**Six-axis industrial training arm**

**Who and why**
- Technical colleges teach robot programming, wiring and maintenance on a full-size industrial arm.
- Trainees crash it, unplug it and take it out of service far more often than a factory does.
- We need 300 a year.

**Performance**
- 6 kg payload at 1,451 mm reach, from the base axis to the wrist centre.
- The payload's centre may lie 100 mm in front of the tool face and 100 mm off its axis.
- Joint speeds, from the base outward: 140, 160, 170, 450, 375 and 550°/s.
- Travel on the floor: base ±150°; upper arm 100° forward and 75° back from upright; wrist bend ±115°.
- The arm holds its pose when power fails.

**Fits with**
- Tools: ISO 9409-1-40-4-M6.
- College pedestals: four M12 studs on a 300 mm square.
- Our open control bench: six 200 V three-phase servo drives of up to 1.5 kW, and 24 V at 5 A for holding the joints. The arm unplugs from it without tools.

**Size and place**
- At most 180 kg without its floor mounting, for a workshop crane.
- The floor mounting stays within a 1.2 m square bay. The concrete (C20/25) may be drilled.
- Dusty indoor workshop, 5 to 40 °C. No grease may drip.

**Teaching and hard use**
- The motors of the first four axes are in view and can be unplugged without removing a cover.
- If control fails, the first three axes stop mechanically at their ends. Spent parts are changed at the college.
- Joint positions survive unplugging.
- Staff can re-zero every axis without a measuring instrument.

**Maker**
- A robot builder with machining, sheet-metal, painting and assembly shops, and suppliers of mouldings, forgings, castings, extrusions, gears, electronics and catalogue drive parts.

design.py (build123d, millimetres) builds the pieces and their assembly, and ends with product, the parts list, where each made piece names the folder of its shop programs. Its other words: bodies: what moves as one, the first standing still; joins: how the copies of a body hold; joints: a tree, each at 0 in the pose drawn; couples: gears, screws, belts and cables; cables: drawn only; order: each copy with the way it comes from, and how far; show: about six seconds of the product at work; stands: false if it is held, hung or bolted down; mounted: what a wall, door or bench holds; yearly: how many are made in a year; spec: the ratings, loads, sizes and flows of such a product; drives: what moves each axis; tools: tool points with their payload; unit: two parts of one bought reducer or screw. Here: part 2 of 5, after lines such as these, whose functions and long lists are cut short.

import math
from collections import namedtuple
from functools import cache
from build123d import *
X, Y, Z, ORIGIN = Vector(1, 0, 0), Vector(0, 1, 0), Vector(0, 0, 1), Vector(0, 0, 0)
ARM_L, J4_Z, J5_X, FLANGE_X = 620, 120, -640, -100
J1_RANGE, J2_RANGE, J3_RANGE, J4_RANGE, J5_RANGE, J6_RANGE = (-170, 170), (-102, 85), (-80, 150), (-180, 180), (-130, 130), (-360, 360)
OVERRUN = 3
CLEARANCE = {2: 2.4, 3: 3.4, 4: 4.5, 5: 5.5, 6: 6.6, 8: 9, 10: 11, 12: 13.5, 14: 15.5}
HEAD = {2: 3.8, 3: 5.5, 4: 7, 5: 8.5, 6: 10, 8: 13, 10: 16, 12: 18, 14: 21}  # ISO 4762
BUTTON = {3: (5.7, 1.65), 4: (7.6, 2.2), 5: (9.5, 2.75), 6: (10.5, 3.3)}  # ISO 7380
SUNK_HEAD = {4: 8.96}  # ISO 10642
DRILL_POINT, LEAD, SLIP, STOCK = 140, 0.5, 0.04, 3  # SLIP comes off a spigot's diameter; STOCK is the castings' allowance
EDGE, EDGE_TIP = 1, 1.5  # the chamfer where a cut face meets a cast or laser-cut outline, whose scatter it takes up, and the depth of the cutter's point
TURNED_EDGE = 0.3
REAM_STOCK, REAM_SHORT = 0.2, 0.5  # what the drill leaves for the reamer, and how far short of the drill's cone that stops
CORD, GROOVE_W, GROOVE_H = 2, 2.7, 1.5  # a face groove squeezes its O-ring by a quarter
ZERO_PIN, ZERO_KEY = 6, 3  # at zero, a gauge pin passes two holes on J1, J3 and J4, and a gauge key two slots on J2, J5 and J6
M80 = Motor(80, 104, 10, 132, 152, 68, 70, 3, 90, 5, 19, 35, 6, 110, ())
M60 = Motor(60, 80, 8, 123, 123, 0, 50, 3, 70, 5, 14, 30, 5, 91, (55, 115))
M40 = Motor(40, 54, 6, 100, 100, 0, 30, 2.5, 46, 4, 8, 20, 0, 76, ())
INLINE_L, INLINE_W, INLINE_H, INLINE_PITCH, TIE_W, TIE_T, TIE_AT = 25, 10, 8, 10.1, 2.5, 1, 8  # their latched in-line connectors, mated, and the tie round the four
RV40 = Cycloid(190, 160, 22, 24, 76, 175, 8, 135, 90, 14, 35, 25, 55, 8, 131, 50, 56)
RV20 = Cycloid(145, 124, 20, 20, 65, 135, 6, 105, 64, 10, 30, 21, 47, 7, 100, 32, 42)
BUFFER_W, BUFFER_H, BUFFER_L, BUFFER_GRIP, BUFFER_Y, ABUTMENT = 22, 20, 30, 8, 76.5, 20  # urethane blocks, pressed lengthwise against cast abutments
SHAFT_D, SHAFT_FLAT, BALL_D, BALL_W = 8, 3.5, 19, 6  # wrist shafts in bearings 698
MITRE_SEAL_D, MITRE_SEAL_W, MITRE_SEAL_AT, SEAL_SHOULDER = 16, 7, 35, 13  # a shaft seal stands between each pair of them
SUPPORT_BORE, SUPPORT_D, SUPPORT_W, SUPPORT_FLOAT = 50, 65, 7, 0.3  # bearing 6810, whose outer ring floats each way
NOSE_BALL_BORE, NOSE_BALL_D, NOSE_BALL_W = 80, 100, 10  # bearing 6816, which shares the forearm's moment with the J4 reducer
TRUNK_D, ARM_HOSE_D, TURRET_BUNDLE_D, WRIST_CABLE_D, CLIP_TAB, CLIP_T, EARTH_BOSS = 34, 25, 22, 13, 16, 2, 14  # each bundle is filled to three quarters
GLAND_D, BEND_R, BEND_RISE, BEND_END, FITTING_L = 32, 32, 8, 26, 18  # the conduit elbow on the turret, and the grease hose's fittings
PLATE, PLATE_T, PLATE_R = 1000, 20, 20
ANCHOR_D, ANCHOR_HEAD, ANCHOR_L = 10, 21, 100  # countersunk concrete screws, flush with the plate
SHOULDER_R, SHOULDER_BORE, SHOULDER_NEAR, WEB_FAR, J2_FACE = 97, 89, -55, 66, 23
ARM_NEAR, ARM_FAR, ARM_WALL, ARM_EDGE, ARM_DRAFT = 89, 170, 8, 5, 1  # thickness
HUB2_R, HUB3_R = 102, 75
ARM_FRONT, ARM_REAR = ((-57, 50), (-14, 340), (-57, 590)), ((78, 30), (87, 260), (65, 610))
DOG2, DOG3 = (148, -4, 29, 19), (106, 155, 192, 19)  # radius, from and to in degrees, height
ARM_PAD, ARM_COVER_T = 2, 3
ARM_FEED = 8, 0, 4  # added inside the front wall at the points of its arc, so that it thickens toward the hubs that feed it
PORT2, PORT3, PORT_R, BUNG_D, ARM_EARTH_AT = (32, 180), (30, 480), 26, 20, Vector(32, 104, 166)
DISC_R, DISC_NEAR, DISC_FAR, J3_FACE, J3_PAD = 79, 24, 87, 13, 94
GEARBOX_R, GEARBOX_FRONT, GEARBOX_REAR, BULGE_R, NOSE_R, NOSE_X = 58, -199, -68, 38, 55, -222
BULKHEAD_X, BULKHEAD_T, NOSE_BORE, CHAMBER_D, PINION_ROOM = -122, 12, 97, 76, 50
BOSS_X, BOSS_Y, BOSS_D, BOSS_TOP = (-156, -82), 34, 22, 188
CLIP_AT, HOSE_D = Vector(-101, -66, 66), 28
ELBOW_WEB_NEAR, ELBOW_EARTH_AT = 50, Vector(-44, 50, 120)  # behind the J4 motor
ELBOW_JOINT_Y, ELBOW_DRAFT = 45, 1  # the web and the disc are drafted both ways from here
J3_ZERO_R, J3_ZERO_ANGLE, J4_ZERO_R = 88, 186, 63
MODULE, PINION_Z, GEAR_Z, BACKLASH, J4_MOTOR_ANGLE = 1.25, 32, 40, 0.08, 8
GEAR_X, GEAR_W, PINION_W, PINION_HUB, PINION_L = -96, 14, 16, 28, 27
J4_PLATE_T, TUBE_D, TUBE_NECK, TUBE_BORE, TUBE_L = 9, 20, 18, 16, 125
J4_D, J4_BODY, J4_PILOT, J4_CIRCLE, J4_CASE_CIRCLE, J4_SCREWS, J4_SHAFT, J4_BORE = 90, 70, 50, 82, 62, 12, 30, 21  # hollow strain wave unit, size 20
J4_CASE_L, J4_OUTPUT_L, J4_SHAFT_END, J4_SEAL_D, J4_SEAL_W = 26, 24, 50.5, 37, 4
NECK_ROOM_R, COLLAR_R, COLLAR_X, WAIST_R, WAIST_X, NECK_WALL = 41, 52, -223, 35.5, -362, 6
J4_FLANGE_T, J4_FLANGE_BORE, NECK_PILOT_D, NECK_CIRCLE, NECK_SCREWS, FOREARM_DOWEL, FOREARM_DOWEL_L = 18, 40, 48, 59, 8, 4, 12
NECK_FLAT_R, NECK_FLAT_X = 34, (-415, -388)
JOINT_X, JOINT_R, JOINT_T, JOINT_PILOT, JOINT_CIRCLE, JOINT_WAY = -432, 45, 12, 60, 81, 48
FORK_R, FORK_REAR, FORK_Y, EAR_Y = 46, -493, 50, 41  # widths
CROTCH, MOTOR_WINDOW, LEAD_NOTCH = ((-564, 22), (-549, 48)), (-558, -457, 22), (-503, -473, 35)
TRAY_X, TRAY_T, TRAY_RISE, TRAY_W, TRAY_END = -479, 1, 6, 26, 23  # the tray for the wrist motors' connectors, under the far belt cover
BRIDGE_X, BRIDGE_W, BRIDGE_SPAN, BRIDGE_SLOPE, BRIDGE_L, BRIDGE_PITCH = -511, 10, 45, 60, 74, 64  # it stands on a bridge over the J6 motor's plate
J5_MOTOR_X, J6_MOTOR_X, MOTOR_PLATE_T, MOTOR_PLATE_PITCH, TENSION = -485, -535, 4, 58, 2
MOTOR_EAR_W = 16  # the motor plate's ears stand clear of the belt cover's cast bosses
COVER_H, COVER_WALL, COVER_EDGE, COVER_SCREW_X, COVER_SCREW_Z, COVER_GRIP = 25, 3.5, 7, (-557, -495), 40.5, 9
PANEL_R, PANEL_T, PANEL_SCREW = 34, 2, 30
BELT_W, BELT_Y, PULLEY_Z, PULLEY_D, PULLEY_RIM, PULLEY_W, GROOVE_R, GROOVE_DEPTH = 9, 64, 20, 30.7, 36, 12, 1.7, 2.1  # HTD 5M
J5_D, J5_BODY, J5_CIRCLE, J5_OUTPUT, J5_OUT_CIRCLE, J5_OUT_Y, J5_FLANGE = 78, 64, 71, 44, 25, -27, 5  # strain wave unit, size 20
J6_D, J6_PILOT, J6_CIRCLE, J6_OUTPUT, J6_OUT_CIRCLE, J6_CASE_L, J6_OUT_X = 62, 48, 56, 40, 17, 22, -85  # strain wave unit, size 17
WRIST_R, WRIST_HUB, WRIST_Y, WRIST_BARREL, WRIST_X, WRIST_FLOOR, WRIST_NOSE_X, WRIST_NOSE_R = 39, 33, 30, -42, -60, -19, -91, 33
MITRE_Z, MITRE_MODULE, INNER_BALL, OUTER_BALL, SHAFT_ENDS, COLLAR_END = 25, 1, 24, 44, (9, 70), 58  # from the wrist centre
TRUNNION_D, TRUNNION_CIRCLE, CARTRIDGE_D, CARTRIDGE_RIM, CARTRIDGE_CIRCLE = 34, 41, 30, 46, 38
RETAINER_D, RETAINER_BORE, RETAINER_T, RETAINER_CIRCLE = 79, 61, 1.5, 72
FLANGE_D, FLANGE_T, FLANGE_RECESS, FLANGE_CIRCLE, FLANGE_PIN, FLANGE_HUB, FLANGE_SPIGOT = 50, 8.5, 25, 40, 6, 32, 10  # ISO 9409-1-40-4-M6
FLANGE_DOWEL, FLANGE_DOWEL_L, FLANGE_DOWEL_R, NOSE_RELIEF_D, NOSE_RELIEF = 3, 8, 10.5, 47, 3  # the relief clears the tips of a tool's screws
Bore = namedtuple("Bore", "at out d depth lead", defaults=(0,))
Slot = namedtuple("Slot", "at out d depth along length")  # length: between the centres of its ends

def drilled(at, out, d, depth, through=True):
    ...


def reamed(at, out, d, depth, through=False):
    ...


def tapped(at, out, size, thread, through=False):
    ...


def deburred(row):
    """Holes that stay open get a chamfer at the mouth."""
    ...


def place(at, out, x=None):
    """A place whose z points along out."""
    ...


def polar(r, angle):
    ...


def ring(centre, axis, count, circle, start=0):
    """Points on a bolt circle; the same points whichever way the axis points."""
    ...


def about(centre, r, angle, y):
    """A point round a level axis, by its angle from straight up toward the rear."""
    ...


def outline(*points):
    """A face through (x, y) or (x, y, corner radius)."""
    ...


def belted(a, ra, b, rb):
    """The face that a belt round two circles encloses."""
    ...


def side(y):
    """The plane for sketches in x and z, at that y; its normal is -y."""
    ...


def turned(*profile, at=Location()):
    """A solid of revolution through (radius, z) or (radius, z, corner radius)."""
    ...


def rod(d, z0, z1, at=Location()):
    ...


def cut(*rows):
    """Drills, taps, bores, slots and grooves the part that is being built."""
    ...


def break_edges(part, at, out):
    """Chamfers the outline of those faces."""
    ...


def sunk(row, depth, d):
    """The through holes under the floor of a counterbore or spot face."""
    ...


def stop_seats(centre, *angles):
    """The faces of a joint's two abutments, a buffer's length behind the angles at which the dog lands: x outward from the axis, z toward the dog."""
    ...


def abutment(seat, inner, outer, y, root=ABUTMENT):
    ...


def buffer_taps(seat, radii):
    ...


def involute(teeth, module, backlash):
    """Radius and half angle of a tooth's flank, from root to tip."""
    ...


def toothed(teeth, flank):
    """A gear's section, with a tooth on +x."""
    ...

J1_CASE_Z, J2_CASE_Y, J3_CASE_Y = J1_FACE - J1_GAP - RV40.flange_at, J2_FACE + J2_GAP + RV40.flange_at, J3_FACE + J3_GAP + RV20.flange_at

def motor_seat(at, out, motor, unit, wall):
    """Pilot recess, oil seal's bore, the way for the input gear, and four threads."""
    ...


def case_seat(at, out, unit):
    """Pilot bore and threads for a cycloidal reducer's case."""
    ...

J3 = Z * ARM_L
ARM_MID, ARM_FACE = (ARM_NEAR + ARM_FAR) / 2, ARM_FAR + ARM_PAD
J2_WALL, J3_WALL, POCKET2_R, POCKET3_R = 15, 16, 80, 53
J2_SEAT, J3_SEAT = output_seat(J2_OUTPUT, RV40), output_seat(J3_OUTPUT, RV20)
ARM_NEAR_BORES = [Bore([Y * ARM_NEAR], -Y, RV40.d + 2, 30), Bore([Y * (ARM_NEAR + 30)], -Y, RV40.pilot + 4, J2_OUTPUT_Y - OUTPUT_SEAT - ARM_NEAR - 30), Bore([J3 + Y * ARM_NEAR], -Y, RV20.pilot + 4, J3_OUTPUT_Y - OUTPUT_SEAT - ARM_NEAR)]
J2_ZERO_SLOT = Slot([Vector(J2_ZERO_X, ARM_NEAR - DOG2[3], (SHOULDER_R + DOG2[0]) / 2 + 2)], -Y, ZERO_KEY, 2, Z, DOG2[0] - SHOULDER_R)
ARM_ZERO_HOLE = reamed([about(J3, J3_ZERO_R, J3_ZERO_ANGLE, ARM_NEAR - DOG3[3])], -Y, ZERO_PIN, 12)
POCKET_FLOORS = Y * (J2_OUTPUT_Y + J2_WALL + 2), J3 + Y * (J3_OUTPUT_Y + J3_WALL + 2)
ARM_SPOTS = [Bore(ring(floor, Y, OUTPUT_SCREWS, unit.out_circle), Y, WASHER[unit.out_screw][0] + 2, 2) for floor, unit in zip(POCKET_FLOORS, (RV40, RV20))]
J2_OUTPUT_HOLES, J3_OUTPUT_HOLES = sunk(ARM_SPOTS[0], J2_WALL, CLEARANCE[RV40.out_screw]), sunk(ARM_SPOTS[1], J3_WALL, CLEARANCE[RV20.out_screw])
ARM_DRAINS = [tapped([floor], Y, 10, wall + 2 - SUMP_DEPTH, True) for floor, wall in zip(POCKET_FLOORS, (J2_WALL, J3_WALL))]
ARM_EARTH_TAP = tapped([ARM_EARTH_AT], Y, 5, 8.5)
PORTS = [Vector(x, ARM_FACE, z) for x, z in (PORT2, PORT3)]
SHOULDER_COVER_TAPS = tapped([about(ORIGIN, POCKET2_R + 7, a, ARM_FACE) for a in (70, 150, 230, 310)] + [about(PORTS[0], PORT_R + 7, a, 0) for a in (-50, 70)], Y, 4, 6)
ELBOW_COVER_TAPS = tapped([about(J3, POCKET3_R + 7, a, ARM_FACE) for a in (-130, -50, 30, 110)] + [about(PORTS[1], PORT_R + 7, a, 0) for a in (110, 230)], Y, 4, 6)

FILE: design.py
def arm_outline():
    with BuildSketch() as arm:
        with BuildLine():
            ThreePointArc(*ARM_FRONT)
            Line(ARM_FRONT[-1], ARM_REAR[-1])
            ThreePointArc(*ARM_REAR)
            Line(ARM_REAR[0], ARM_FRONT[0])
        make_face()
        Circle(HUB2_R)
        with Locations((0, ARM_L)):
            Circle(HUB3_R)
        for x, z, r in ((-52, 88, 110), (86, 55, 120), (-48, 560, 60), (71, 590, 120)):
            fillet(arm.vertices().sort_by_distance((x, z, 0))[0], r)
    return arm.sketch.face()


def keyhole(hub, r, root, port):
    with BuildSketch() as shape:
        with Locations(hub):
            Circle(r)
        add(belted(root, PORT_R + 20, port, PORT_R + 14))
        fillet(shape.vertices().filter_by(lambda v: abs(math.dist((v.X, v.Y), hub) - r) < 0.01 and abs(v.Y - hub[1]) > 5), 40)
    return shape.sketch.face()


def cover_outlines():
    return keyhole((0, 0), POCKET2_R + 14, (20, 30), PORT2), keyhole((0, ARM_L), POCKET3_R + 14, (10, ARM_L - 12), PORT3)


def sector(centre, inner, outer, start, end, y):
    a, b = ([about(centre, r, angle, y) for angle in (start, (start + end) / 2, end)] for r in (inner, outer))
    return Face(Wire([Edge.make_three_point_arc(*a), Edge.make_line(a[2], b[2]), Edge.make_three_point_arc(*b[::-1]), Edge.make_line(b[0], a[0])]))


def arm_outside(stock=0):
    with BuildPart() as arm:
        for way in (1, -1):
            extrude(side(ARM_MID) * arm_outline(), way * (ARM_MID - ARM_NEAR), taper=ARM_DRAFT)
        fillet(arm.edges().group_by(Axis.Y)[0] + arm.edges().group_by(Axis.Y)[-1], ARM_EDGE)
        for pad in cover_outlines():
            extrude(side(ARM_FAR - 1) * pad, -1 - ARM_PAD - stock, taper=2)
        for centre, inner, (outer, start, end, height) in ((ORIGIN, SHOULDER_R + 4, DOG2), (J3, DISC_R + 3, DOG3)):  # stop dogs
            extrude(sector(centre, inner, outer, start, end, ARM_NEAR + 1), height + 1, taper=2)
    return arm.part


def arm_rooms(past=1):
    """The box between the hubs with its two ports, and the pockets for the screws' heads."""
    wall, low, high = ARM_WALL + 0.7, HUB2_R + 4, ARM_L - HUB3_R - 2
    with BuildSketch() as box:
        with BuildLine():
            front = ThreePointArc(*[(x + wall + more, z) for (x, z), more in zip(ARM_FRONT, ARM_FEED)])
            rear = ThreePointArc(*[(x - wall, z) for x, z in ARM_REAR])
            Line(front @ 0, rear @ 0)
            Line(front @ 1, rear @ 1)
        make_face()
        add(outline((-100, low), (100, low), (100, high), (-100, high)), mode=Mode.INTERSECT)
    with BuildPart() as rooms:
        extrude(side(ARM_FAR - ARM_WALL - 1) * box.sketch.face(), ARM_FAR - ARM_NEAR - 2 * ARM_WALL - 1, dir=-Y)
        fillet(rooms.edges(), 4)
        add(turned((0, -9), (EARTH_BOSS / 2 + 1, -9), (EARTH_BOSS / 2, 0), (0, 0), at=place(ARM_EARTH_AT, Y)), mode=Mode.SUBTRACT)
        for port in PORTS:
            add(turned((0, -12), (PORT_R, -12), (PORT_R - 0.03 * (12 + past), past), (0, past), at=place(port, Y)))
        for floor, r, drain, sump in zip(POCKET_FLOORS, (POCKET2_R, POCKET3_R), ARM_DRAINS, (RV40.sump / 2, RV20.sump / 2)):
            top = ARM_FACE + past - floor.Y
            add(turned((0, 0), (r, 0, 5), (r - 0.03 * top, top), (0, top), at=place(floor, Y)))
            add(turned((0, 0), (sump, 0, 2), (sump + 0.5, 12), (0, 12), at=place(floor - Y * drain.depth, -Y)))
    return rooms.part


def make_upper_arm():
    with BuildPart() as arm:
        add(arm_outside())
        add(arm_rooms(), mode=Mode.SUBTRACT)
        cut(*ARM_NEAR_BORES, *J2_SEAT, *J3_SEAT, J2_ZERO_SLOT, ARM_ZERO_HOLE, *ARM_SPOTS, J2_OUTPUT_HOLES, J3_OUTPUT_HOLES, *ARM_DRAINS, ARM_EARTH_TAP, SHOULDER_COVER_TAPS, ELBOW_COVER_TAPS)
    return arm.part


def arm_cover(shape, hub, port, taps):
    with BuildPart() as cover:
        extrude(side(ARM_FACE) * shape, -ARM_COVER_T)
        break_edges(cover, Y * (ARM_FACE + ARM_COVER_T), Y)
        cut(drilled([port + Y * ARM_COVER_T], Y, GLAND_D + 0.4, ARM_COVER_T), drilled([p + Y * ARM_COVER_T for p in taps.at], Y, CLEARANCE[4], ARM_COVER_T))
        cut(drilled([hub + Y * (ARM_FACE + ARM_COVER_T)], Y, BUNG_D, ARM_COVER_T))  # the grease outlet is opened, and a pipe screwed into it, through here
    return cover.part


def make_shoulder_cover():
    return arm_cover(cover_outlines()[0], ORIGIN, PORTS[0], SHOULDER_COVER_TAPS)


def make_elbow_cover():
    return arm_cover(cover_outlines()[1], J3, PORTS[1], ELBOW_COVER_TAPS)


# ================================================================ elbow housing and J4 gearing
J4 = Z * J4_Z
J4_MOTOR = Vector(0, *polar(MODULE * (PINION_Z + GEAR_Z) / 2, 180 + J4_MOTOR_ANGLE))  # from the J4 axis
J3_MOTOR_SEAT = motor_seat(Y * J3_FACE, -Y, M80, RV20, 16)
J3_SHROUD = Bore([Y * DISC_FAR], Y, RV20.d + 2, DISC_FAR - J3_CASE_Y, LEAD)
J3_CASE_SEAT = case_seat(Y * J3_CASE_Y, Y, RV20)
J3_GREASE_SPOT = Bore([Vector(5, DISC_NEAR, 56)], -Y, 14, 2)
J3_GREASE = tapped([J3_GREASE_SPOT.at[0] + Y * 2], -Y, 6, 11, True)
J3_STOPS = stop_seats(ORIGIN, DOG3[2] - J3_RANGE[0] + OVERRUN, DOG3[1] - J3_RANGE[1] - OVERRUN)
J3_BUFFER_R = [DOG3[0] - 1 - BUFFER_W / 2]  # one takes the forearm's 30 J in 9 mm
J3_STOP_TAPS = [buffer_taps(seat, J3_BUFFER_R) for seat in J3_STOPS]
J3_ZERO_HOLE = reamed([about(ORIGIN, J3_ZERO_R, J3_ZERO_ANGLE, WEB_FAR)], Y, ZERO_PIN, WEB_FAR - DISC_NEAR - 5, True)
J4_ZERO_HOLE = deburred(reamed([J4 + Vector(NOSE_X, 0, -J4_ZERO_R)], -X, ZERO_PIN, 10, True))
NOSE_BALL_SEAT = Bore([J4 + X * NOSE_X], -X, NOSE_BALL_D + 0.03, NOSE_BALL_W + 0.5, LEAD)  # the ring slides to where the reducer puts it, and a demountable retaining compound then keeps it
J4_NOSE_BORE = Bore([J4 + X * NOSE_X], -X, NOSE_BORE, BULKHEAD_X - NOSE_X)
CHAMBER_FLOOR = BULKHEAD_X + BULKHEAD_T + 2
J4_PILOT_BORE = Bore([J4 + X * BULKHEAD_X], -X, J4_PILOT, CHAMBER_FLOOR - BULKHEAD_X, LEAD)
J4_PLATE_SEAT = Bore([J4 + X * GEARBOX_REAR], X, CHAMBER_D, 5, LEAD)
J4_CASE_SPOTS = Bore(ring(J4 + X * CHAMBER_FLOOR, X, J4_SCREWS, J4_CASE_CIRCLE, 15), X, 8, 2)
J4_CASE_HOLES = sunk(J4_CASE_SPOTS, BULKHEAD_T, CLEARANCE[4])
J4_PLATE_SCREWS = (-21, 42), (18, 43), (-2, -47), (-32, -44)  # from the J4 axis
J4_PLATE_TAPS = tapped([J4 + Vector(GEARBOX_REAR, y, z) for y, z in J4_PLATE_SCREWS], X, 5, 11)
BOSS_TAPS = deburred(tapped([Vector(x, y, BOSS_TOP) for x in BOSS_X for y in (-BOSS_Y, BOSS_Y)], Z, 8, 14))  # for a load on the elbow
CLIP_TAP, ELBOW_EARTH_TAP = tapped([CLIP_AT], -Y, 6, 12), tapped([ELBOW_EARTH_AT], -Y, 5, 9)
ELBOW_CLAMP_HOLE = deburred(drilled([Vector(-56, WEB_FAR, 138)], Y, CLEARANCE[6], WEB_FAR - ELBOW_WEB_NEAR))  # with the zero pin's hole, it holds the casting on the mill


J4_PLATE_CORNERS = (-78, -42, 10), (-36, -53, 10), (8, -55, 12), (45, -22, 28), (45, 30, 16), (24, 52, 10), (-26, 51, 10), (-78, 27, 10)


def j4_plate_outline():
    return outline(*J4_PLATE_CORNERS)


def j4_gear_room(past=8):
    with BuildPart() as room:
        add([rod(CHAMBER_D - 4, CHAMBER_FLOOR, GEARBOX_REAR + past, place(J4, X)), rod(PINION_ROOM, GEAR_X - 6, GEARBOX_REAR + past, place(J4 + J4_MOTOR, X))])
    return room.part


def elbow_body(stock=0):
    rear, slope = GEARBOX_REAR - 2, math.tan(math.radians(ELBOW_DRAFT))
    with BuildPart() as elbow:
        extrude(Plane.YZ.offset(GEARBOX_FRONT) * belted((0, J4_Z), GEARBOX_R, (J4_MOTOR.Y, J4_Z + J4_MOTOR.Z), BULGE_R), rear - GEARBOX_FRONT)
        fillet(elbow.edges().group_by(Axis.X)[0], 2.5)
        with BuildPart() as nose:
            add(turned((0, NOSE_X - stock), (NOSE_R - 1, NOSE_X - stock), (NOSE_R, GEARBOX_FRONT + 1), (0, GEARBOX_FRONT + 1), at=place(J4, X)))
            if not stock:
                break_edges(nose, X * NOSE_X, -X)
        with BuildPart() as zero_lug:  # J4
            extrude(Plane.YZ.offset(NOSE_X - stock) * outline((-8, 50, 3), (8, 50, 3), (8, 72), (-8, 72)), 10 + stock)
            if not stock:
                break_edges(zero_lug, X * NOSE_X, -X)
        with BuildPart(mode=Mode.PRIVATE) as web:
            plan = side(ELBOW_JOINT_Y) * outline((0, -74), (-62, -79, 55), (-99, 3, 50), (-138, 34, 30), (-152, 96, 8), (-80, 174, 4), (-67, 174, 4), (60, 51), (0, 0))
            for y in (WEB_FAR, -6):
                extrude(plan, ELBOW_JOINT_Y - y, taper=ELBOW_DRAFT)
            extrude(Plane.YZ.offset(-160) * outline((-20, -90), (36, -90), (36, 14, 40), (-4, 66), (-20, 66)), 260, mode=Mode.SUBTRACT)
            extrude(outline((rear, -20), (100, -20), (100, ELBOW_WEB_NEAR), (rear, ELBOW_WEB_NEAR)), 200, mode=Mode.SUBTRACT)
            extrude(Plane.YZ.offset(-160) * outline((-20, J4_Z), (ELBOW_WEB_NEAR, J4_Z), (ELBOW_WEB_NEAR, 200), (-20, 200)), 260, mode=Mode.SUBTRACT)
        add(web.part)
        extrude(Plane(J4 + X * (rear - 8), x_dir=Y, z_dir=X) * j4_plate_outline(), GEARBOX_REAR + stock - rear + 8)  # the motor plate's pad
        far = DISC_FAR + stock
        add(turned((0, DISC_NEAR), (DISC_R, DISC_NEAR, 5), (DISC_R + slope * (DISC_FAR - ELBOW_JOINT_Y), ELBOW_JOINT_Y), (DISC_R, DISC_FAR), *[(DISC_R, far)] * bool(stock), (0, far), at=place(ORIGIN, Y)))
        lug, root = J3_ZERO_HOLE.at[0], about(ORIGIN, DISC_R - 8, J3_ZERO_ANGLE, 0)
        for y in (WEB_FAR, WEB_FAR - J3_ZERO_HOLE.depth):  # J3 zero lug
            extrude(side(ELBOW_JOINT_Y) * belted((lug.X, lug.Z), 6.5, (root.X, root.Z), 8), ELBOW_JOINT_Y - y, taper=ELBOW_DRAFT)
        with BuildSketch(side(DISC_NEAR + 1)):
            RectangleRounded(J3_PAD + 2, J3_PAD + 2, 12)
        extrude(amount=DISC_NEAR + 1 - J3_FACE + stock, taper=5)
        for seat in J3_STOPS:
            extrude(abutment(seat, 62, DOG3[0] + 1, WEB_FAR - 2), WEB_FAR - 2 - BUFFER_Y - BUFFER_H / 2)
        add([turned((0, -36), (BOSS_D / 2 + 1, -36), (BOSS_D / 2, stock), (0, stock), at=place(p, Z)) for p in BOSS_TAPS.at])
        extrude(side(CLIP_AT.Y) * belted((CLIP_AT.X, CLIP_AT.Z), 9, (CLIP_AT.X, CLIP_AT.Z + 22), 11), -30)
        add(j4_gear_room(), mode=Mode.SUBTRACT)
        extrude(side(WEB_FAR) * outline((-126, 42, 4), (-110, 34, 4), (-106, 62, 4), (-80, 64, 3), (-80, 72, 3), (-134, 72, 4)), 28, taper=2, mode=Mode.SUBTRACT)
        add(turned((0, J3_FACE + 16), (39, J3_FACE + 16, 4), (40.5, far + 1), (0, far + 1), at=place(ORIGIN, Y)), mode=Mode.SUBTRACT)  # grease room
    return elbow.part


def make_elbow_housing():
    with BuildPart() as elbow:
        add(elbow_body())
        break_edges(elbow, Y * J3_FACE, -Y)
        break_edges(elbow, Z * BOSS_TOP, Z)
        rim = DISC_R - EDGE  # the shroud's chamfer runs on across the abutments
        add(turned((rim - 1, 1), (rim + EDGE_TIP, -EDGE_TIP), (rim + 2 * EDGE_TIP + 1, 1), at=place(Y * DISC_FAR, Y)), mode=Mode.SUBTRACT)
        cut(*J3_MOTOR_SEAT, J3_SHROUD, *J3_CASE_SEAT, J3_GREASE_SPOT, J3_GREASE, *J3_STOP_TAPS, J3_ZERO_HOLE, BOSS_TAPS, CLIP_TAP, ELBOW_EARTH_TAP, ELBOW_CLAMP_HOLE)
        cut(J4_NOSE_BORE, NOSE_BALL_SEAT, J4_ZERO_HOLE, J4_PILOT_BORE, J4_PLATE_SEAT, J4_CASE_SPOTS, J4_CASE_HOLES, J4_PLATE_TAPS)
    return elbow.part


J4_PLATE_SPIGOT, J4_SEAL_BOSS, J4_SEAL_BOSS_H, PINION_WAY = 3, 45, 8, 44
J4_MOTOR_AT = Vector(J4_MOTOR.Y, J4_MOTOR.Z, J4_PLATE_T)  # on the plate, whose x and y are the elbow's y and z
J4_MOTOR_PILOT, TUBE_SEAT = Bore([J4_MOTOR_AT], Z, M60.pilot, M60.pilot_h + 1, LEAD), Bore([Z * -J4_PLATE_SPIGOT], -Z, TUBE_NECK, J4_PLATE_T + J4_PLATE_SPIGOT, LEAD)
J4_PINION_WAY = Bore([J4_MOTOR_AT - Z * J4_MOTOR_PILOT.depth], Z, PINION_WAY, TUBE_SEAT.depth - J4_MOTOR_PILOT.depth)
J4_SEAL_SEAT = Bore([Z * -J4_SEAL_BOSS_H], -Z, J4_SEAL_D, J4_SEAL_BOSS_H - J4_PLATE_SPIGOT, LEAD)
J4_MOTOR_TAPS = tapped(ring(J4_MOTOR_AT, Z, 4, M60.circle, 45), Z, 5, J4_PLATE_T + J4_PLATE_SPIGOT, True)
J4_TAP_RELIEF = Bore([Vector(p.X, p.Y, -J4_PLATE_SPIGOT) for p in J4_MOTOR_TAPS.at[3:]], -Z, 8, J4_PLATE_SPIGOT)
J4_PLATE_HOLES = drilled([Vector(y, z, J4_PLATE_T) for y, z in J4_PLATE_SCREWS], Z, CLEARANCE[5], J4_PLATE_T)
J4_INLET, J4_OUTLET = (tapped([Vector(22, z, J4_PLATE_T)], Z, 6, TUBE_SEAT.depth, True) for z in (-20, 20))  # for the gears' grease


def j4_seal_line(more=0):
    """The middle of the O-ring's groove, round both gears."""
    return belted((0, 0), CHAMBER_D / 2 + 2.2 + more, (J4_MOTOR.Y, J4_MOTOR.Z), PINION_ROOM / 2 + 2.5 + more)


def make_j4_motor_plate():
    with BuildPart() as plate:
        extrude(j4_plate_outline(), J4_PLATE_T)
        with BuildSketch():
            add(j4_seal_line(GROOVE_W / 2))
            add(j4_seal_line(-GROOVE_W / 2), mode=Mode.SUBTRACT)
        extrude(amount=GROOVE_H, mode=Mode.SUBTRACT)
        add([rod(CHAMBER_D - SLIP, -J4_PLATE_SPIGOT, 0), rod(J4_SEAL_BOSS, -J4_SEAL_BOSS_H, 0)])
        cut(J4_SEAL_SEAT, J4_MOTOR_PILOT, J4_TAP_RELIEF)
        cut(J4_PINION_WAY, TUBE_SEAT, J4_MOTOR_TAPS, J4_PLATE_HOLES, J4_INLET, J4_OUTLET)
    return plate.part


GEAR_KEY, PINION_KEY = (6, J4_SHAFT / 2 + 2.8), (M60.key, M60.shaft / 2 + 2.3)  # DIN 6885: width, and depth from the axis
PINION_TAP = tapped([Vector(PINION_HUB / 2, 0, (PINION_W + PINION_L) / 2)], X, 4, PINION_HUB / 2 - PINION_KEY[1] + 0.5, True)


def keyway(key, length):
    extrude(outline((0, -key[0] / 2), (key[1], -key[0] / 2), (key[1], key[0] / 2), (0, key[0] / 2)), length, mode=Mode.SUBTRACT)


def make_j4_gear():
    with BuildPart() as gear:
        extrude(toothed(GEAR_Z, involute(GEAR_Z, MODULE, BACKLASH)), GEAR_W)
        cut(Bore([ORIGIN], -Z, J4_SHAFT, GEAR_W, LEAD))
        keyway(GEAR_KEY, GEAR_W)
    return gear.part


def make_j4_pinion():
    with BuildPart() as pinion:
        extrude(toothed(PINION_Z, involute(PINION_Z, MODULE, BACKLASH)), PINION_W)
        add(turned((0, 1), (PINION_HUB / 2, 1), (PINION_HUB / 2, PINION_L - LEAD), (PINION_HUB / 2 - LEAD, PINION_L), (0, PINION_L)))
        cut(Bore([Z * PINION_L], Z, M60.shaft, PINION_L, LEAD), PINION_TAP)
        keyway(PINION_KEY, PINION_L)
    return pinion.part


TUBE_OUTSIDE = [(TUBE_NECK / 2 - 0.3, 0), (TUBE_NECK / 2 + 0.025, -1), (TUBE_NECK / 2 + 0.025, -TUBE_SEAT.depth), (TUBE_D / 2, -TUBE_SEAT.depth)]  # pressed in, 0.05 tight
TUBE_MOUTHS = [(TUBE_BORE / 2 + 0.4, 0), (TUBE_BORE / 2, -1.5)], [(TUBE_BORE / 2 + 1, -TUBE_L), (TUBE_BORE / 2, 3 - TUBE_L)]  # flared for the cables


def make_cable_tube():
    with BuildPart() as tube:
        add(turned(*TUBE_OUTSIDE, (TUBE_D / 2, -TUBE_L), *TUBE_MOUTHS[1], *TUBE_MOUTHS[0][::-1]))
    return tube.part


# ================================================================ forearm
J4_OUTPUT_X = BULKHEAD_X - J4_CASE_L - J4_OUTPUT_L
NECK_REAR, NECK_DOWEL_ANGLE = J4_OUTPUT_X - J4_FLANGE_T, 180 / NECK_SCREWS
ALONG_X = place(ORIGIN, X)
J4_FLANGE_PILOT = Bore([X * J4_OUTPUT_X], X, J4_BODY, 5, LEAD)
J4_FLANGE_TAPS = tapped(ring(X * J4_OUTPUT_X, X, J4_SCREWS, J4_CIRCLE, 15), X, 4, 12.5)
J4_FLANGE_SINKS = Bore(ring(X * (J4_OUTPUT_X - J4_FLANGE_PILOT.depth), X, NECK_SCREWS, NECK_CIRCLE), X, 9.5, 5.5)
J4_FLANGE_HOLES = sunk(J4_FLANGE_SINKS, J4_FLANGE_T - J4_FLANGE_PILOT.depth - J4_FLANGE_SINKS.depth, CLEARANCE[5])
J4_FLANGE_DOWEL_SLOT = Slot(ring(X * (J4_OUTPUT_X - J4_FLANGE_PILOT.depth), X, 1, NECK_CIRCLE, NECK_DOWEL_ANGLE), X, FOREARM_DOWEL, J4_FLANGE_T - J4_FLANGE_PILOT.depth + 0.3,
                            ring(ORIGIN, X, 1, 2, NECK_DOWEL_ANGLE)[0], 1)  # radial, so that the dowel clocks and the spigot centres
J4_FLANGE_OUTSIDE = [((NECK_PILOT_D - SLIP) / 2 - LEAD, NECK_REAR - 4), ((NECK_PILOT_D - SLIP) / 2, NECK_REAR - 4 + LEAD), ((NECK_PILOT_D - SLIP) / 2, NECK_REAR), (J4_D / 2, NECK_REAR), (J4_D / 2, J4_OUTPUT_X)]


def make_j4_output_flange():
    """It lets the neck be thin enough to pass through the nose's bearing."""
    with BuildPart() as flange:
        add(turned(*J4_FLANGE_OUTSIDE, (J4_FLANGE_BORE / 2, J4_OUTPUT_X), (J4_FLANGE_BORE / 2, NECK_REAR - 4), at=ALONG_X))
        cut(J4_FLANGE_PILOT, J4_FLANGE_TAPS, J4_FLANGE_SINKS, J4_FLANGE_HOLES, J4_FLANGE_DOWEL_SLOT)
    return flange.part


NECK_PILOT = Bore([X * NECK_REAR], X, NECK_PILOT_D, 5, LEAD)
NECK_TAPS = tapped(ring(X * NECK_REAR, X, NECK_SCREWS, NECK_CIRCLE), X, 5, 12)
JOINT_HOLES = drilled(ring(X * JOINT_X, X, 6, JOINT_CIRCLE), -X, CLEARANCE[5], JOINT_T)
NECK_DOWEL_HOLES = [reamed(ring(X * NECK_REAR, X, 1, NECK_CIRCLE, NECK_DOWEL_ANGLE), X, FOREARM_DOWEL, FOREARM_DOWEL_L / 2 + 1), reamed(ring(X * JOINT_X, X, 1, JOINT_CIRCLE, 30), -X, FOREARM_DOWEL, JOINT_T, True)]

NECK_ZERO_HOLE = reamed([Vector(-230, 0, -J4_ZERO_R)], X, ZERO_PIN, 11, True)
NECK_JOURNAL_R = (NOSE_BALL_BORE + 0.02) / 2  # k5
NECK_JOURNAL = [(NECK_JOURNAL_R - 0.8, NECK_REAR), (NECK_JOURNAL_R - 0.3, NECK_REAR - LEAD), (NECK_JOURNAL_R - 0.3, NOSE_X + NOSE_BALL_W + 1), (NECK_JOURNAL_R, NOSE_X + NOSE_BALL_W), (NECK_JOURNAL_R, NOSE_X),
                (NECK_JOURNAL_R + 2.5, NOSE_X), (NECK_JOURNAL_R + 2.5, COLLAR_X)]
NECK_COLLAR = [(COLLAR_R - TURNED_EDGE, COLLAR_X), (COLLAR_R, COLLAR_X - TURNED_EDGE)]
NECK_SKIN = [(COLLAR_R, COLLAR_X - 7), (COLLAR_R - 1.2, COLLAR_X - 7.5), (COLLAR_R - 1.2, -242, 60), (WAIST_R, WAIST_X, 300)]
NECK_SEAT = [(WAIST_R, JOINT_X + JOINT_T), (JOINT_R - TURNED_EDGE, JOINT_X + JOINT_T), (JOINT_R, JOINT_X + JOINT_T - TURNED_EDGE)]  # for the heads of the fork's screws
NECK_FRONT = [(JOINT_R, JOINT_X + TURNED_EDGE), (JOINT_R - TURNED_EDGE, JOINT_X), ((JOINT_PILOT - SLIP) / 2, JOINT_X), ((JOINT_PILOT - SLIP) / 2, JOINT_X - 3.5), ((JOINT_PILOT - SLIP) / 2 - LEAD, JOINT_X - 4)]


def neck_room(past=1):
    rear, front, mouth, journal = NECK_REAR + past, JOINT_X - 4 - past, NECK_PILOT_D / 2 - 2, NOSE_BALL_BORE / 2 - 7
    return turned((0, rear), (mouth, rear), (mouth, NECK_REAR - 16, 4), (journal, NECK_REAR - 25, 6), (journal, COLLAR_X - 1, 6), (NECK_ROOM_R, COLLAR_X - 9, 6), (NECK_ROOM_R, -270, 60), (WAIST_R - NECK_WALL, WAIST_X, 300),
                  (WAIST_R - NECK_WALL, JOINT_X + 20, 10), (JOINT_WAY / 2, JOINT_X + 8, 10), (JOINT_WAY / 2, front), (0, front), at=ALONG_X)


def neck_flats():
    """A flat behind each of the fork's screws makes room for a long ball-end driver."""
    (a, b), r = NECK_FLAT_X, WAIST_R + 0.1
    with BuildPart() as flats:
        for k in range(len(JOINT_HOLES.at)):
            extrude(Rot(60 * k, 0, 0) * outline((a, r), (a + 2, NECK_FLAT_R), (b - 12, NECK_FLAT_R), (b, r)), 12, both=True)
    return flats.part


def neck_lug():
    with BuildPart() as lug:  # J4 zero lug
        extrude(Plane.XY.offset(-COLLAR_R + 4) * outline((-240, -8, 2), (-231, -8, 2), (-231, 8, 2), (-240, 8, 2)), -24, taper=2)
    return lug.part


def make_forearm_neck():
    with BuildPart() as neck:
        add(turned((0, NECK_REAR), *NECK_JOURNAL, *NECK_COLLAR, *NECK_SKIN, *NECK_SEAT, *NECK_FRONT, (0, JOINT_X - 4), at=ALONG_X))
        add(neck_lug())
        add(neck_room(), mode=Mode.SUBTRACT)
        add(neck_flats(), mode=Mode.SUBTRACT)
        cut(NECK_PILOT, NECK_TAPS, JOINT_HOLES, *NECK_DOWEL_HOLES, NECK_ZERO_HOLE)
    return neck.part


J5 = X * J5_X
FORK_PILOT = Bore([X * JOINT_X], X, JOINT_PILOT, 5, LEAD)
FORK_TAPS = tapped(JOINT_HOLES.at, X, 5, 9.5)
FORK_DOWEL_HOLE = reamed(NECK_DOWEL_HOLES[1].at, X, FOREARM_DOWEL, FOREARM_DOWEL_L / 2 + 1)
FORK_ZERO_SLOT = Slot([J5 + Vector(-FORK_R - 1, FORK_Y, 0)], Y, ZERO_KEY, FORK_Y - EAR_Y + 0.5, X, 6)
J5_CASE_BORE = Bore([J5 - Y * FORK_Y], -Y, J5_BODY, FORK_Y - EAR_Y, LEAD)
J5_CASE_TAPS = tapped(ring(J5 - Y * FORK_Y, Y, 8, J5_CIRCLE, 22.5), -Y, 3, FORK_Y - EAR_Y, True)
SUPPORT_Y = FORK_Y - SUPPORT_FLOAT - SUPPORT_W
SUPPORT_BORES = [Bore([J5 + Y * FORK_Y], Y, SUPPORT_D, SUPPORT_W + 2 * SUPPORT_FLOAT, LEAD), Bore([J5 + Y * EAR_Y], -Y, RETAINER_BORE, FORK_Y + STOCK - EAR_Y)]
RETAINER_TAPS = tapped(ring(J5 + Y * FORK_Y, Y, 4, RETAINER_CIRCLE, 45), Y, 3, FORK_Y - EAR_Y, True)
COVER_TAPS = {way: [tapped([Vector(x, way * FORK_Y, z) for z in (-COVER_SCREW_Z, COVER_SCREW_Z)], Y * way, 4, FORK_Y - EAR_Y, x == COVER_SCREW_X[0]) for x in COVER_SCREW_X] for way in (-1, 1)}
MOTOR_PLATE_TAPS = {way: tapped([Vector(x, way * FORK_Y, z) for z in (-MOTOR_PLATE_PITCH / 2, MOTOR_PLATE_PITCH / 2)], Y * way, 5, FORK_Y - EAR_Y, True) for way, x in ((-1, J5_MOTOR_X), (1, J6_MOTOR_X))}
VALVE_SPOTS = Bore([Vector(x, 0, FORK_R + 0.4) for x in (-544, -502)], Z, 10, 1.5)  # the valve's screws bear on cut faces
FORK_TOP_TAPS = [tapped([p - Z * VALVE_SPOTS.depth for p in VALVE_SPOTS.at], Z, 5, 9, True), tapped([Vector(-477, 0, JOINT_R)], Z, 4, 9.5, True), tapped([Vector(-461, 0, JOINT_R)], Z, 4, 9.5)]  # for a tool's valve and cable clips
TRAY_TAPS = tapped([Vector(BRIDGE_X, FORK_Y, z) for z in (-BRIDGE_PITCH / 2, BRIDGE_PITCH / 2)], Y, 3, FORK_Y - EAR_Y, True)


def stadium(r):
    return belted((J5_X, 0), r, (FORK_REAR, 0), r)


def fork_outside(stock=0):
    with BuildPart() as fork:
        for way in (1, -1):
            extrude(side(0) * stadium(FORK_R + 0.4), way * (FORK_Y + stock), taper=1)
        add(rod(2 * JOINT_R, FORK_REAR, JOINT_X + stock, ALONG_X))
    return fork.part


def motor_window(way, more=0):
    """A motor slides in on each side. On the far side the harness comes out through a notch above the J5 motor, and the motors' leads through one below it."""
    (front, rear, high), (first, last, top) = MOTOR_WINDOW, LEAD_NOTCH
    front, rear, high, top = front + 0.3 - more, rear + more, high + 0.3 + more, top + more
    notch = [(first - more, high, 2), (first - more, top, 4), (last + more, top, 6)]
    half = [(front, high, 3), *(notch if way > 0 else []), (rear, high, 6 if way > 0 else 3)]
    return outline(*half, *[(x, -z, r) for x, z, r in half[::-1]])


def fork_rooms(past=1):
    """The gap between the ears, the motors' room with its two windows, and the cables' way."""
    (x0, z0), (x1, z1), (front, rear, high) = *CROTCH, MOTOR_WINDOW
    with BuildPart() as rooms:
        extrude(side(0) * outline((J5_X - 50, -z1), (x1, -z1), (x0, -z0, 12), (x0, z0, 12), (x1, z1), (J5_X - 50, z1)), EAR_Y, both=True)
        extrude(side(0) * outline((front + 8, -36, 5), (-472, -36, 8), (rear + 0.5, -high - 0.5, 5), (rear + 0.5, high + 0.5, 5), (-472, 36, 8), (front + 8, 36, 5), (front, high, 5), (front, -high, 5)), EAR_Y, both=True)
        for way in (1, -1):
            extrude(side(way * (EAR_Y - 1)) * motor_window(way), -way * (FORK_Y - EAR_Y + 1 + past), taper=1)
        add(turned((0, rear - 6), (23, rear - 6), (23, JOINT_X + past), (0, JOINT_X + past + 0.5), at=ALONG_X))
    return rooms.part


def make_wrist_fork():
    with BuildPart() as fork:
        add(fork_outside())
        add(fork_rooms(), mode=Mode.SUBTRACT)
        cut(FORK_PILOT, FORK_TAPS, FORK_DOWEL_HOLE, FORK_ZERO_SLOT, J5_CASE_BORE, J5_CASE_TAPS, *SUPPORT_BORES, RETAINER_TAPS, *COVER_TAPS[-1], *COVER_TAPS[1], *MOTOR_PLATE_TAPS.values(), VALVE_SPOTS, *FORK_TOP_TAPS, TRAY_TAPS)
    return fork.part


TIE_SPAN = 3 * INLINE_PITCH + INLINE_W


def tray_deck():
    """The tie passes through a slot at each side of the connectors; the outer one is open."""
    with BuildSketch() as deck:
        add(outline((BRIDGE_X - TRAY_X, -TRAY_W / 2), (TRAY_END, -TRAY_W / 2, 2), (TRAY_END, TRAY_W / 2, 2), (BRIDGE_X - TRAY_X, TRAY_W / 2)))
        with Locations([(way * (TIE_SPAN / 2 + 2), TIE_AT) for way in (-1, 1)]):
            RectangleRounded(4, TIE_W + 1.5, 0.5, mode=Mode.SUBTRACT)
    return deck.sketch.face()


def make_connector_tray():
    t, x, leg, end = TRAY_T, BRIDGE_X - TRAY_X, BRIDGE_SPAN / 2, BRIDGE_L / 2
    foot, setback = leg + TRAY_RISE / math.tan(math.radians(BRIDGE_SLOPE)), t * math.tan(math.radians(BRIDGE_SLOPE / 2))
    half = [(leg + setback, TRAY_RISE + t, 2 * t), (foot + setback, t, t), (end, t, 0), (end, 0, 0), (foot, 0, 2 * t), (leg, TRAY_RISE, t)]
    with BuildPart() as tray:
        extrude(Plane.YZ.offset(x) * outline(*half, *[(-y, z, r) for y, z, r in half[::-1]]), BRIDGE_W / 2, both=True)
        extrude(Plane.XY.offset(TRAY_RISE) * tray_deck(), t)
        cut(drilled([Vector(x, p.Z, t) for p in TRAY_TAPS.at], Z, CLEARANCE[3], t))
    return tray.part


COVER_SINKS = Bore([Vector(x, y, COVER_H) for x in COVER_SCREW_X for y in (-COVER_SCREW_Z, COVER_SCREW_Z)], Z, 8, COVER_H - COVER_GRIP)
COVER_HOLES = sunk(COVER_SINKS, COVER_GRIP, CLEARANCE[4])
PANEL_TAPS = tapped([Vector(J5_X - PANEL_SCREW, 0, COVER_H), Vector(FORK_REAR + PANEL_SCREW, 0, COVER_H)], Z, 3, COVER_WALL, True)


def cover_room(past=1):
    with BuildPart() as room:
        extrude(stadium(FORK_R - 5), COVER_H - COVER_WALL, taper=1.5)
        fillet(room.edges().group_by(Axis.Z)[-1], 3)
        extrude(stadium(FORK_R - 5), -past, taper=3)
        add([turned((0, -past), (6, -past), (6, 0), (6.6, COVER_H), (0, COVER_H), at=Pos(p.X, p.Y)) for p in COVER_SINKS.at], mode=Mode.SUBTRACT)
    return room.part


def cover_outside(stock=0):
    with BuildPart() as cover:
        extrude(Plane.XY.offset(-stock) * stadium(FORK_R), COVER_H + stock, taper=1.5)
        fillet(cover.edges().group_by(Axis.Z)[-1], COVER_EDGE)
    return cover.part


def make_belt_cover():
    with BuildPart() as cover:
        add(cover_outside())
        add(cover_room(), mode=Mode.SUBTRACT)
        cut(COVER_SINKS, COVER_HOLES, PANEL_TAPS)
    return cover.part


def make_oval_panel():
    with BuildPart() as panel:
        extrude(stadium(PANEL_R), PANEL_T)
        cut(drilled([Vector(p.X, p.Y, PANEL_T) for p in PANEL_TAPS.at], Z, CLEARANCE[3], PANEL_T))
    return panel.part


WRIST_MOTOR_TAPS = tapped(ring(Z * MOTOR_PLATE_T, Z, 2, M40.circle, 135), Z, 4, MOTOR_PLATE_T, True)


def make_wrist_motor_plate():
    ear, h = MOTOR_PLATE_PITCH / 2 + 5.5, MOTOR_EAR_W / 2
    half = [(22.5, 22.5, 3), (h, 22.5, 2), (h, ear, 5), (-h, ear, 5), (-h, 22.5, 2), (-22.5, 22.5, 3)]
    with BuildPart() as plate:
        with BuildSketch():
            add(outline(*half, *[(-x, -y, r) for x, y, r in half]))
            Circle(M40.pilot / 2 + 0.1, mode=Mode.SUBTRACT)
            with GridLocations(0, MOTOR_PLATE_PITCH, 1, 2):
                SlotCenterToCenter(2 * TENSION, CLEARANCE[5], mode=Mode.SUBTRACT)
        extrude(amount=MOTOR_PLATE_T)
        cut(WRIST_MOTOR_TAPS)
    return plate.part


PULLEY_TAP = tapped([Vector(PULLEY_D / 2 - GROOVE_DEPTH, 0, PULLEY_W / 2)], X, 3, PULLEY_D / 2 - GROOVE_DEPTH - SHAFT_FLAT, True)


def make_pulley():
    # The grooves' mouths are broken by tumbling, in place of the HTD tip radius
    with BuildPart() as pulley:
        add(turned((SHAFT_D / 2, 0), (PULLEY_RIM / 2, 0), (PULLEY_RIM / 2, 1), (PULLEY_D / 2, 1), (PULLEY_D / 2, PULLEY_W), (SHAFT_D / 2 + LEAD, PULLEY_W), (SHAFT_D / 2, PULLEY_W - LEAD)))
        with BuildSketch(Plane.XY.offset(1)):
            with PolarLocations(PULLEY_D / 2 - GROOVE_DEPTH + GROOVE_R + 2, PULLEY_Z):
                SlotCenterToCenter(4, 2 * GROOVE_R)
        extrude(amount=PULLEY_W, mode=Mode.SUBTRACT)
        cut(PULLEY_TAP)
    return pulley.part


def make_bearing_retainer():
    with BuildPart() as retainer:
        with BuildSketch():
            Circle(RETAINER_D / 2)
            Circle(RETAINER_BORE / 2, mode=Mode.SUBTRACT)
            with PolarLocations(RETAINER_CIRCLE / 2, 4, 45):
                Circle(CLEARANCE[3] / 2, mode=Mode.SUBTRACT)
        extrude(amount=RETAINER_T)
    return retainer.part


# ================================================================ wrist
J6_RECESS, CARTRIDGE_BORE = Bore([X * WRIST_X], -X, J6_PILOT, -WRIST_X - OUTER_BALL, LEAD), Bore([X * -OUTER_BALL], -X, CARTRIDGE_D, OUTER_BALL - 6, LEAD)
J6_CASE_TAPS = tapped(ring(X * WRIST_X, X, 8, J6_CIRCLE, 22.5), -X, 3, 9)
CARTRIDGE_TAPS = tapped(ring(X * -OUTER_BALL, X, 4, CARTRIDGE_CIRCLE, 45), -X, 3, 7)
MITRE_ROOM = Bore([Y * WRIST_Y], Y, TRUNNION_D, WRIST_Y - WRIST_FLOOR, LEAD)
TRUNNION_TAPS = tapped(ring(Y * WRIST_Y, Y, 4, TRUNNION_CIRCLE, 45), Y, 3, 7)
J5_OUTPUT_SEAT = Bore([Y * -WRIST_Y], -Y, J5_OUTPUT, WRIST_Y + J5_OUT_Y, LEAD)
J5_OUTPUT_HOLES = drilled(ring(Y * J5_OUT_Y, Y, 8, J5_OUT_CIRCLE, 22.5), -Y, CLEARANCE[4], WRIST_FLOOR - J5_OUT_Y)
MITRE_INLET, MITRE_OUTLET = (tapped([Vector(-5, 0, way * WRIST_HUB)], Z * way, 6, WRIST_HUB - TRUNNION_D / 2 + 3, True) for way in (1, -1))  # for the mitre gears' grease
WRIST_ZERO_SLOT = Slot([Vector((WRIST_X + WRIST_BARREL) / 2, WRIST_R, 0)], Y, ZERO_KEY, 2, X, WRIST_BARREL - WRIST_X + 2)


def wrist_outline():
    """The wrist body's side view: a round hub that flares into the barrel."""
    half = [(WRIST_HUB, WRIST_HUB, WRIST_HUB), (WRIST_BARREL + 14, WRIST_HUB, 20), (WRIST_BARREL - 2, WRIST_R + 1, 0), (WRIST_X - 1, WRIST_R + 1, 0)]
    return outline(*half, *[(x, -z, r) for x, z, r in half[::-1]])


def make_wrist_body():
    with BuildPart() as body:
        add(turned((0, WRIST_X), (WRIST_R - LEAD, WRIST_X), (WRIST_R, WRIST_X + LEAD), (WRIST_R, WRIST_HUB + 1), (0, WRIST_HUB + 1), at=ALONG_X))
        extrude(side(0) * wrist_outline(), WRIST_R + 1, both=True, mode=Mode.INTERSECT)
        for way in (1, -1):
            extrude(Plane.XY * outline((WRIST_BARREL, way * WRIST_Y), (50, way * WRIST_Y), (50, way * 50), (WRIST_BARREL, way * 50)), 50, both=True, mode=Mode.SUBTRACT)
        cut(J6_RECESS, CARTRIDGE_BORE, J6_CASE_TAPS, CARTRIDGE_TAPS, MITRE_ROOM, TRUNNION_TAPS, J5_OUTPUT_SEAT, J5_OUTPUT_HOLES)
        cut(MITRE_INLET, MITRE_OUTLET, WRIST_ZERO_SLOT)
    return body.part


# The turned pieces of the wrist lie along z, measured from the wrist centre.
SLEEVE_END = OUTER_BALL + BALL_W
SEAT_R, JOURNAL_R = (BALL_D - 0.01) / 2, (SUPPORT_BORE + 0.01) / 2  # M7 and k5: these rings are pressed
OUTER_SEAT = [(SEAT_R + 0.3, SLEEVE_END), (SEAT_R, SLEEVE_END - 0.3), (SEAT_R, OUTER_BALL),
              (MITRE_SEAL_D / 2 + 0.4, OUTER_BALL), (MITRE_SEAL_D / 2, OUTER_BALL - 1.2), (MITRE_SEAL_D / 2, MITRE_SEAL_AT), (SEAL_SHOULDER / 2, MITRE_SEAL_AT)]  # with the shaft seal's bore, H8
INNER_SEAT = [(SEAT_R + 0.3, INNER_BALL), (SEAT_R, INNER_BALL + 0.3), (SEAT_R, INNER_BALL + BALL_W), (8, INNER_BALL + BALL_W), (8, INNER_BALL + BALL_W + 1), (SEAL_SHOULDER / 2, INNER_BALL + BALL_W + 1)]
BALL_SEATS = OUTER_SEAT + INNER_SEAT[::-1]
TRUNNION_OUTSIDE = [((TRUNNION_D - SLIP) / 2 - LEAD, INNER_BALL), ((TRUNNION_D - SLIP) / 2, INNER_BALL + LEAD), ((TRUNNION_D - SLIP) / 2, WRIST_Y), (27, WRIST_Y), (27, SUPPORT_Y), (JOURNAL_R, SUPPORT_Y),
                    (JOURNAL_R, SLEEVE_END - LEAD), (JOURNAL_R - LEAD, SLEEVE_END)]
CARTRIDGE_OUTSIDE = [((CARTRIDGE_D - SLIP) / 2 - LEAD, INNER_BALL), ((CARTRIDGE_D - SLIP) / 2, INNER_BALL + LEAD), ((CARTRIDGE_D - SLIP) / 2, OUTER_BALL), (CARTRIDGE_RIM / 2, OUTER_BALL), (CARTRIDGE_RIM / 2, SLEEVE_END - LEAD),
                     (CARTRIDGE_RIM / 2 - LEAD, SLEEVE_END)]
TRUNNION_SINKS = Bore(ring(Z * SLEEVE_END, Z, 4, TRUNNION_CIRCLE, 45), Z, 6, SLEEVE_END - WRIST_Y - 10)
TRUNNION_HOLES = sunk(TRUNNION_SINKS, 10, CLEARANCE[3])
CARTRIDGE_HOLES = drilled(ring(Z * SLEEVE_END, Z, 4, CARTRIDGE_CIRCLE, 45), Z, CLEARANCE[3], BALL_W)


def make_trunnion():
    with BuildPart() as trunnion:
        add(turned(*TRUNNION_OUTSIDE, *BALL_SEATS))
        cut(TRUNNION_SINKS, TRUNNION_HOLES)
    return trunnion.part


def make_bearing_cartridge():
    with BuildPart() as cartridge:
        add(turned(*CARTRIDGE_OUTSIDE, *BALL_SEATS))
        cut(CARTRIDGE_HOLES)
    return cartridge.part


SHAFT_OUTSIDE = [(SHAFT_D / 2 - LEAD, SHAFT_ENDS[0]), (SHAFT_D / 2, SHAFT_ENDS[0] + LEAD), (SHAFT_D / 2, SLEEVE_END), (5.5, SLEEVE_END), (5.5, COLLAR_END), (SHAFT_D / 2 - 0.01, COLLAR_END),
                 (SHAFT_D / 2 - 0.01, SHAFT_ENDS[1] - LEAD), (SHAFT_D / 2 - LEAD, SHAFT_ENDS[1])]
SHAFT_FLATS = (SHAFT_ENDS[0], INNER_BALL - 1), (COLLAR_END + 1, SHAFT_ENDS[1])
SHAFT_TAP = tapped([Z * SHAFT_ENDS[1]], Z, 4, 8)  # an end screw clamps the J6 wave generator against the collar


def flat(z0, z1):
    extrude(Plane.XY.offset(z0) * outline((SHAFT_FLAT, -5), (6, -5), (6, 5), (SHAFT_FLAT, 5)), z1 - z0, mode=Mode.SUBTRACT)


def make_mitre_shaft():
    with BuildPart() as shaft:
        add(turned((0, SHAFT_ENDS[0]), *SHAFT_OUTSIDE, (0, SHAFT_ENDS[1])))
        for ends in SHAFT_FLATS:
            flat(*ends)
        cut(SHAFT_TAP)
    return shaft.part


NOSE_BACK, NOSE_SEAT, NOSE_END = -WRIST_X + 0.3, -WRIST_X + J6_CASE_L, -WRIST_NOSE_X
NOSE_OUTSIDE = [(WRIST_R - LEAD, NOSE_BACK), (WRIST_R, NOSE_BACK + LEAD), (WRIST_R, 71), (WRIST_R - 1.5, 72.5), (WRIST_NOSE_R + 2, NOSE_END - 2), (WRIST_NOSE_R, NOSE_END)]
NOSE_INSIDE = [(NOSE_RELIEF_D / 2, NOSE_END), (NOSE_RELIEF_D / 2, NOSE_END - NOSE_RELIEF), (FLANGE_HUB / 2 + 0.5, NOSE_END - NOSE_RELIEF),
               (FLANGE_HUB / 2 + 0.5, -J6_OUT_X + 1), (J6_OUTPUT / 2 + 1, -J6_OUT_X + 1), (J6_OUTPUT / 2 + 1, NOSE_SEAT), (J6_D / 2 + 0.1, NOSE_SEAT), (J6_D / 2 + 0.1, NOSE_BACK + LEAD), (J6_D / 2 + 0.1 + LEAD, NOSE_BACK)]
NOSE_SINKS = Bore(ring(Z * NOSE_END, Z, 8, J6_CIRCLE, 22.5), Z, 6, 3.5)
NOSE_HOLES = sunk(NOSE_SINKS, NOSE_END - NOSE_SEAT - 3.5, CLEARANCE[3])
NOSE_ZERO_SLOT = Slot([Vector(0, (NOSE_RELIEF_D / 2 + WRIST_NOSE_R) / 2 + 1, NOSE_END)], Z, ZERO_KEY, 2, Y, WRIST_NOSE_R - NOSE_RELIEF_D / 2 + 4)


def make_wrist_nose():
    with BuildPart() as nose:
        add(turned(*NOSE_OUTSIDE, *NOSE_INSIDE))
        cut(NOSE_SINKS, NOSE_HOLES, NOSE_ZERO_SLOT)
    return nose.part


FLANGE_FACE, FLANGE_BACK, FLANGE_FLOOR = -FLANGE_X, -J6_OUT_X, -J6_OUT_X + 4.5  # 6.5 of the recess stay free over the screws' heads
FLANGE_OUTSIDE = [((FLANGE_SPIGOT - SLIP) / 2 - LEAD, FLANGE_BACK - 3), ((FLANGE_SPIGOT - SLIP) / 2, FLANGE_BACK - 3 + LEAD), ((FLANGE_SPIGOT - SLIP) / 2, FLANGE_BACK), (FLANGE_HUB / 2, FLANGE_BACK), (FLANGE_HUB / 2, FLANGE_FACE - FLANGE_T),
                  (FLANGE_D / 2, FLANGE_FACE - FLANGE_T), (FLANGE_D / 2, FLANGE_FACE - LEAD), (FLANGE_D / 2 - LEAD, FLANGE_FACE)]
FLANGE_INSIDE = [(FLANGE_RECESS / 2 + LEAD, FLANGE_FACE), (FLANGE_RECESS / 2, FLANGE_FACE - LEAD), (FLANGE_RECESS / 2, FLANGE_FLOOR)]
FLANGE_TAPS = tapped(ring(Z * FLANGE_FACE, Z, 4, FLANGE_CIRCLE, 45), Z, 6, FLANGE_T, True)
FLANGE_PIN_HOLE = [Bore([Vector(FLANGE_CIRCLE / 2, 0, FLANGE_FACE)], Z, d, depth) for d, depth in ((FLANGE_PIN - REAM_STOCK, 7), (FLANGE_PIN, 6.5))]  # blind, so that the pin can't reach the nose
FLANGE_DOWEL_HOLE = reamed(ring(Z * FLANGE_FLOOR, Z, 1, 2 * FLANGE_DOWEL_R, 30), Z, FLANGE_DOWEL, FLANGE_FLOOR - FLANGE_BACK, True)
FLANGE_ZERO_SLOT = Slot([Vector(0, FLANGE_D / 2 + 1.5, FLANGE_FACE)], Z, ZERO_KEY, FLANGE_T + 0.5, Y, 4)
FLANGE_HOLES = drilled(ring(Z * FLANGE_FLOOR, Z, 6, J6_OUT_CIRCLE), Z, CLEARANCE[4], FLANGE_FLOOR - FLANGE_BACK)


def make_tool_flange():
    with BuildPart() as flange:
        add(turned((0, FLANGE_BACK - 3), *FLANGE_OUTSIDE, *FLANGE_INSIDE, (0, FLANGE_FLOOR)))
        cut(FLANGE_TAPS, *FLANGE_PIN_HOLE, FLANGE_HOLES, FLANGE_DOWEL_HOLE, FLANGE_ZERO_SLOT)
    return flange.part


# ================================================================ bought parts
def socket(size, top, depth):
    extrude(Plane.XY.offset(top) * Face(Wire.make_polygon([polar(size / math.sqrt(3), 60 * k) for k in range(6)])), -depth, mode=Mode.SUBTRACT)


@cache
def make_screw(size, length, button=False):
    """ISO 4762, or ISO 7380 with a button head."""
    r, tip = size / 2, min(0.12 * size, 0.6)
    d, h = BUTTON[size] if button else (HEAD[size], size)
    head = [(d / 2, 0.15 * h), (0.45 * d, 0.42 * h), (0.21 * d + 0.3, h)] if button else [(d / 2, 0.9 * h), (0.45 * d, h)]
    with BuildPart() as screw:
        add(turned((0, -length), (r - tip, -length), (r, tip - length), (r, 0), (d / 2, 0), *head, (0, h)))
        socket((0.6 if button else 0.8) * size, h, 0.55 * h)
    return screw.part


@cache
def make_sunk_screw(size, length):
    """ISO 10642."""
    r, head = size / 2, SUNK_HEAD[size] / 2
    with BuildPart() as screw:
        add(turned((0, -length), (0.8 * r, -length), (r, 0.2 * r - length), (r, r - head), (head, 0), (0, 0)))
        socket(0.6 * size, 0, 0.44 * size)
    return screw.part


def make_floor_anchor():
    # It is drawn and weighed down to the floor's face; the rest of its length is in the concrete
    r, head = ANCHOR_D / 2, ANCHOR_HEAD / 2
    with BuildPart() as anchor:
        add(turned((0, -PLATE_T), (r, -PLATE_T), (r, r - head), (head, 0), (0, 0)))
        socket(8, 0, 5)
    return anchor.part


@cache
def make_set_screw(size, length):
    with BuildPart() as screw:
        add(turned((0, -length), (0.38 * size, -length), (size / 2, 0.12 * size - length), (size / 2, 0), (0, 0)))
        socket(size / 2, 0, 0.39 * length)
    return screw.part


def tube(d, bore, z0, z1, at=Location()):
    return turned((bore / 2, z0), (d / 2, z0), (d / 2, z1), (bore / 2, z1), at=at)


def hexagon(flats, z0, z1):
    extrude(Plane.XY.offset(z0) * Face(Wire.make_polygon([polar(flats / math.sqrt(3), 60 * k) for k in range(6)])), z1 - z0)
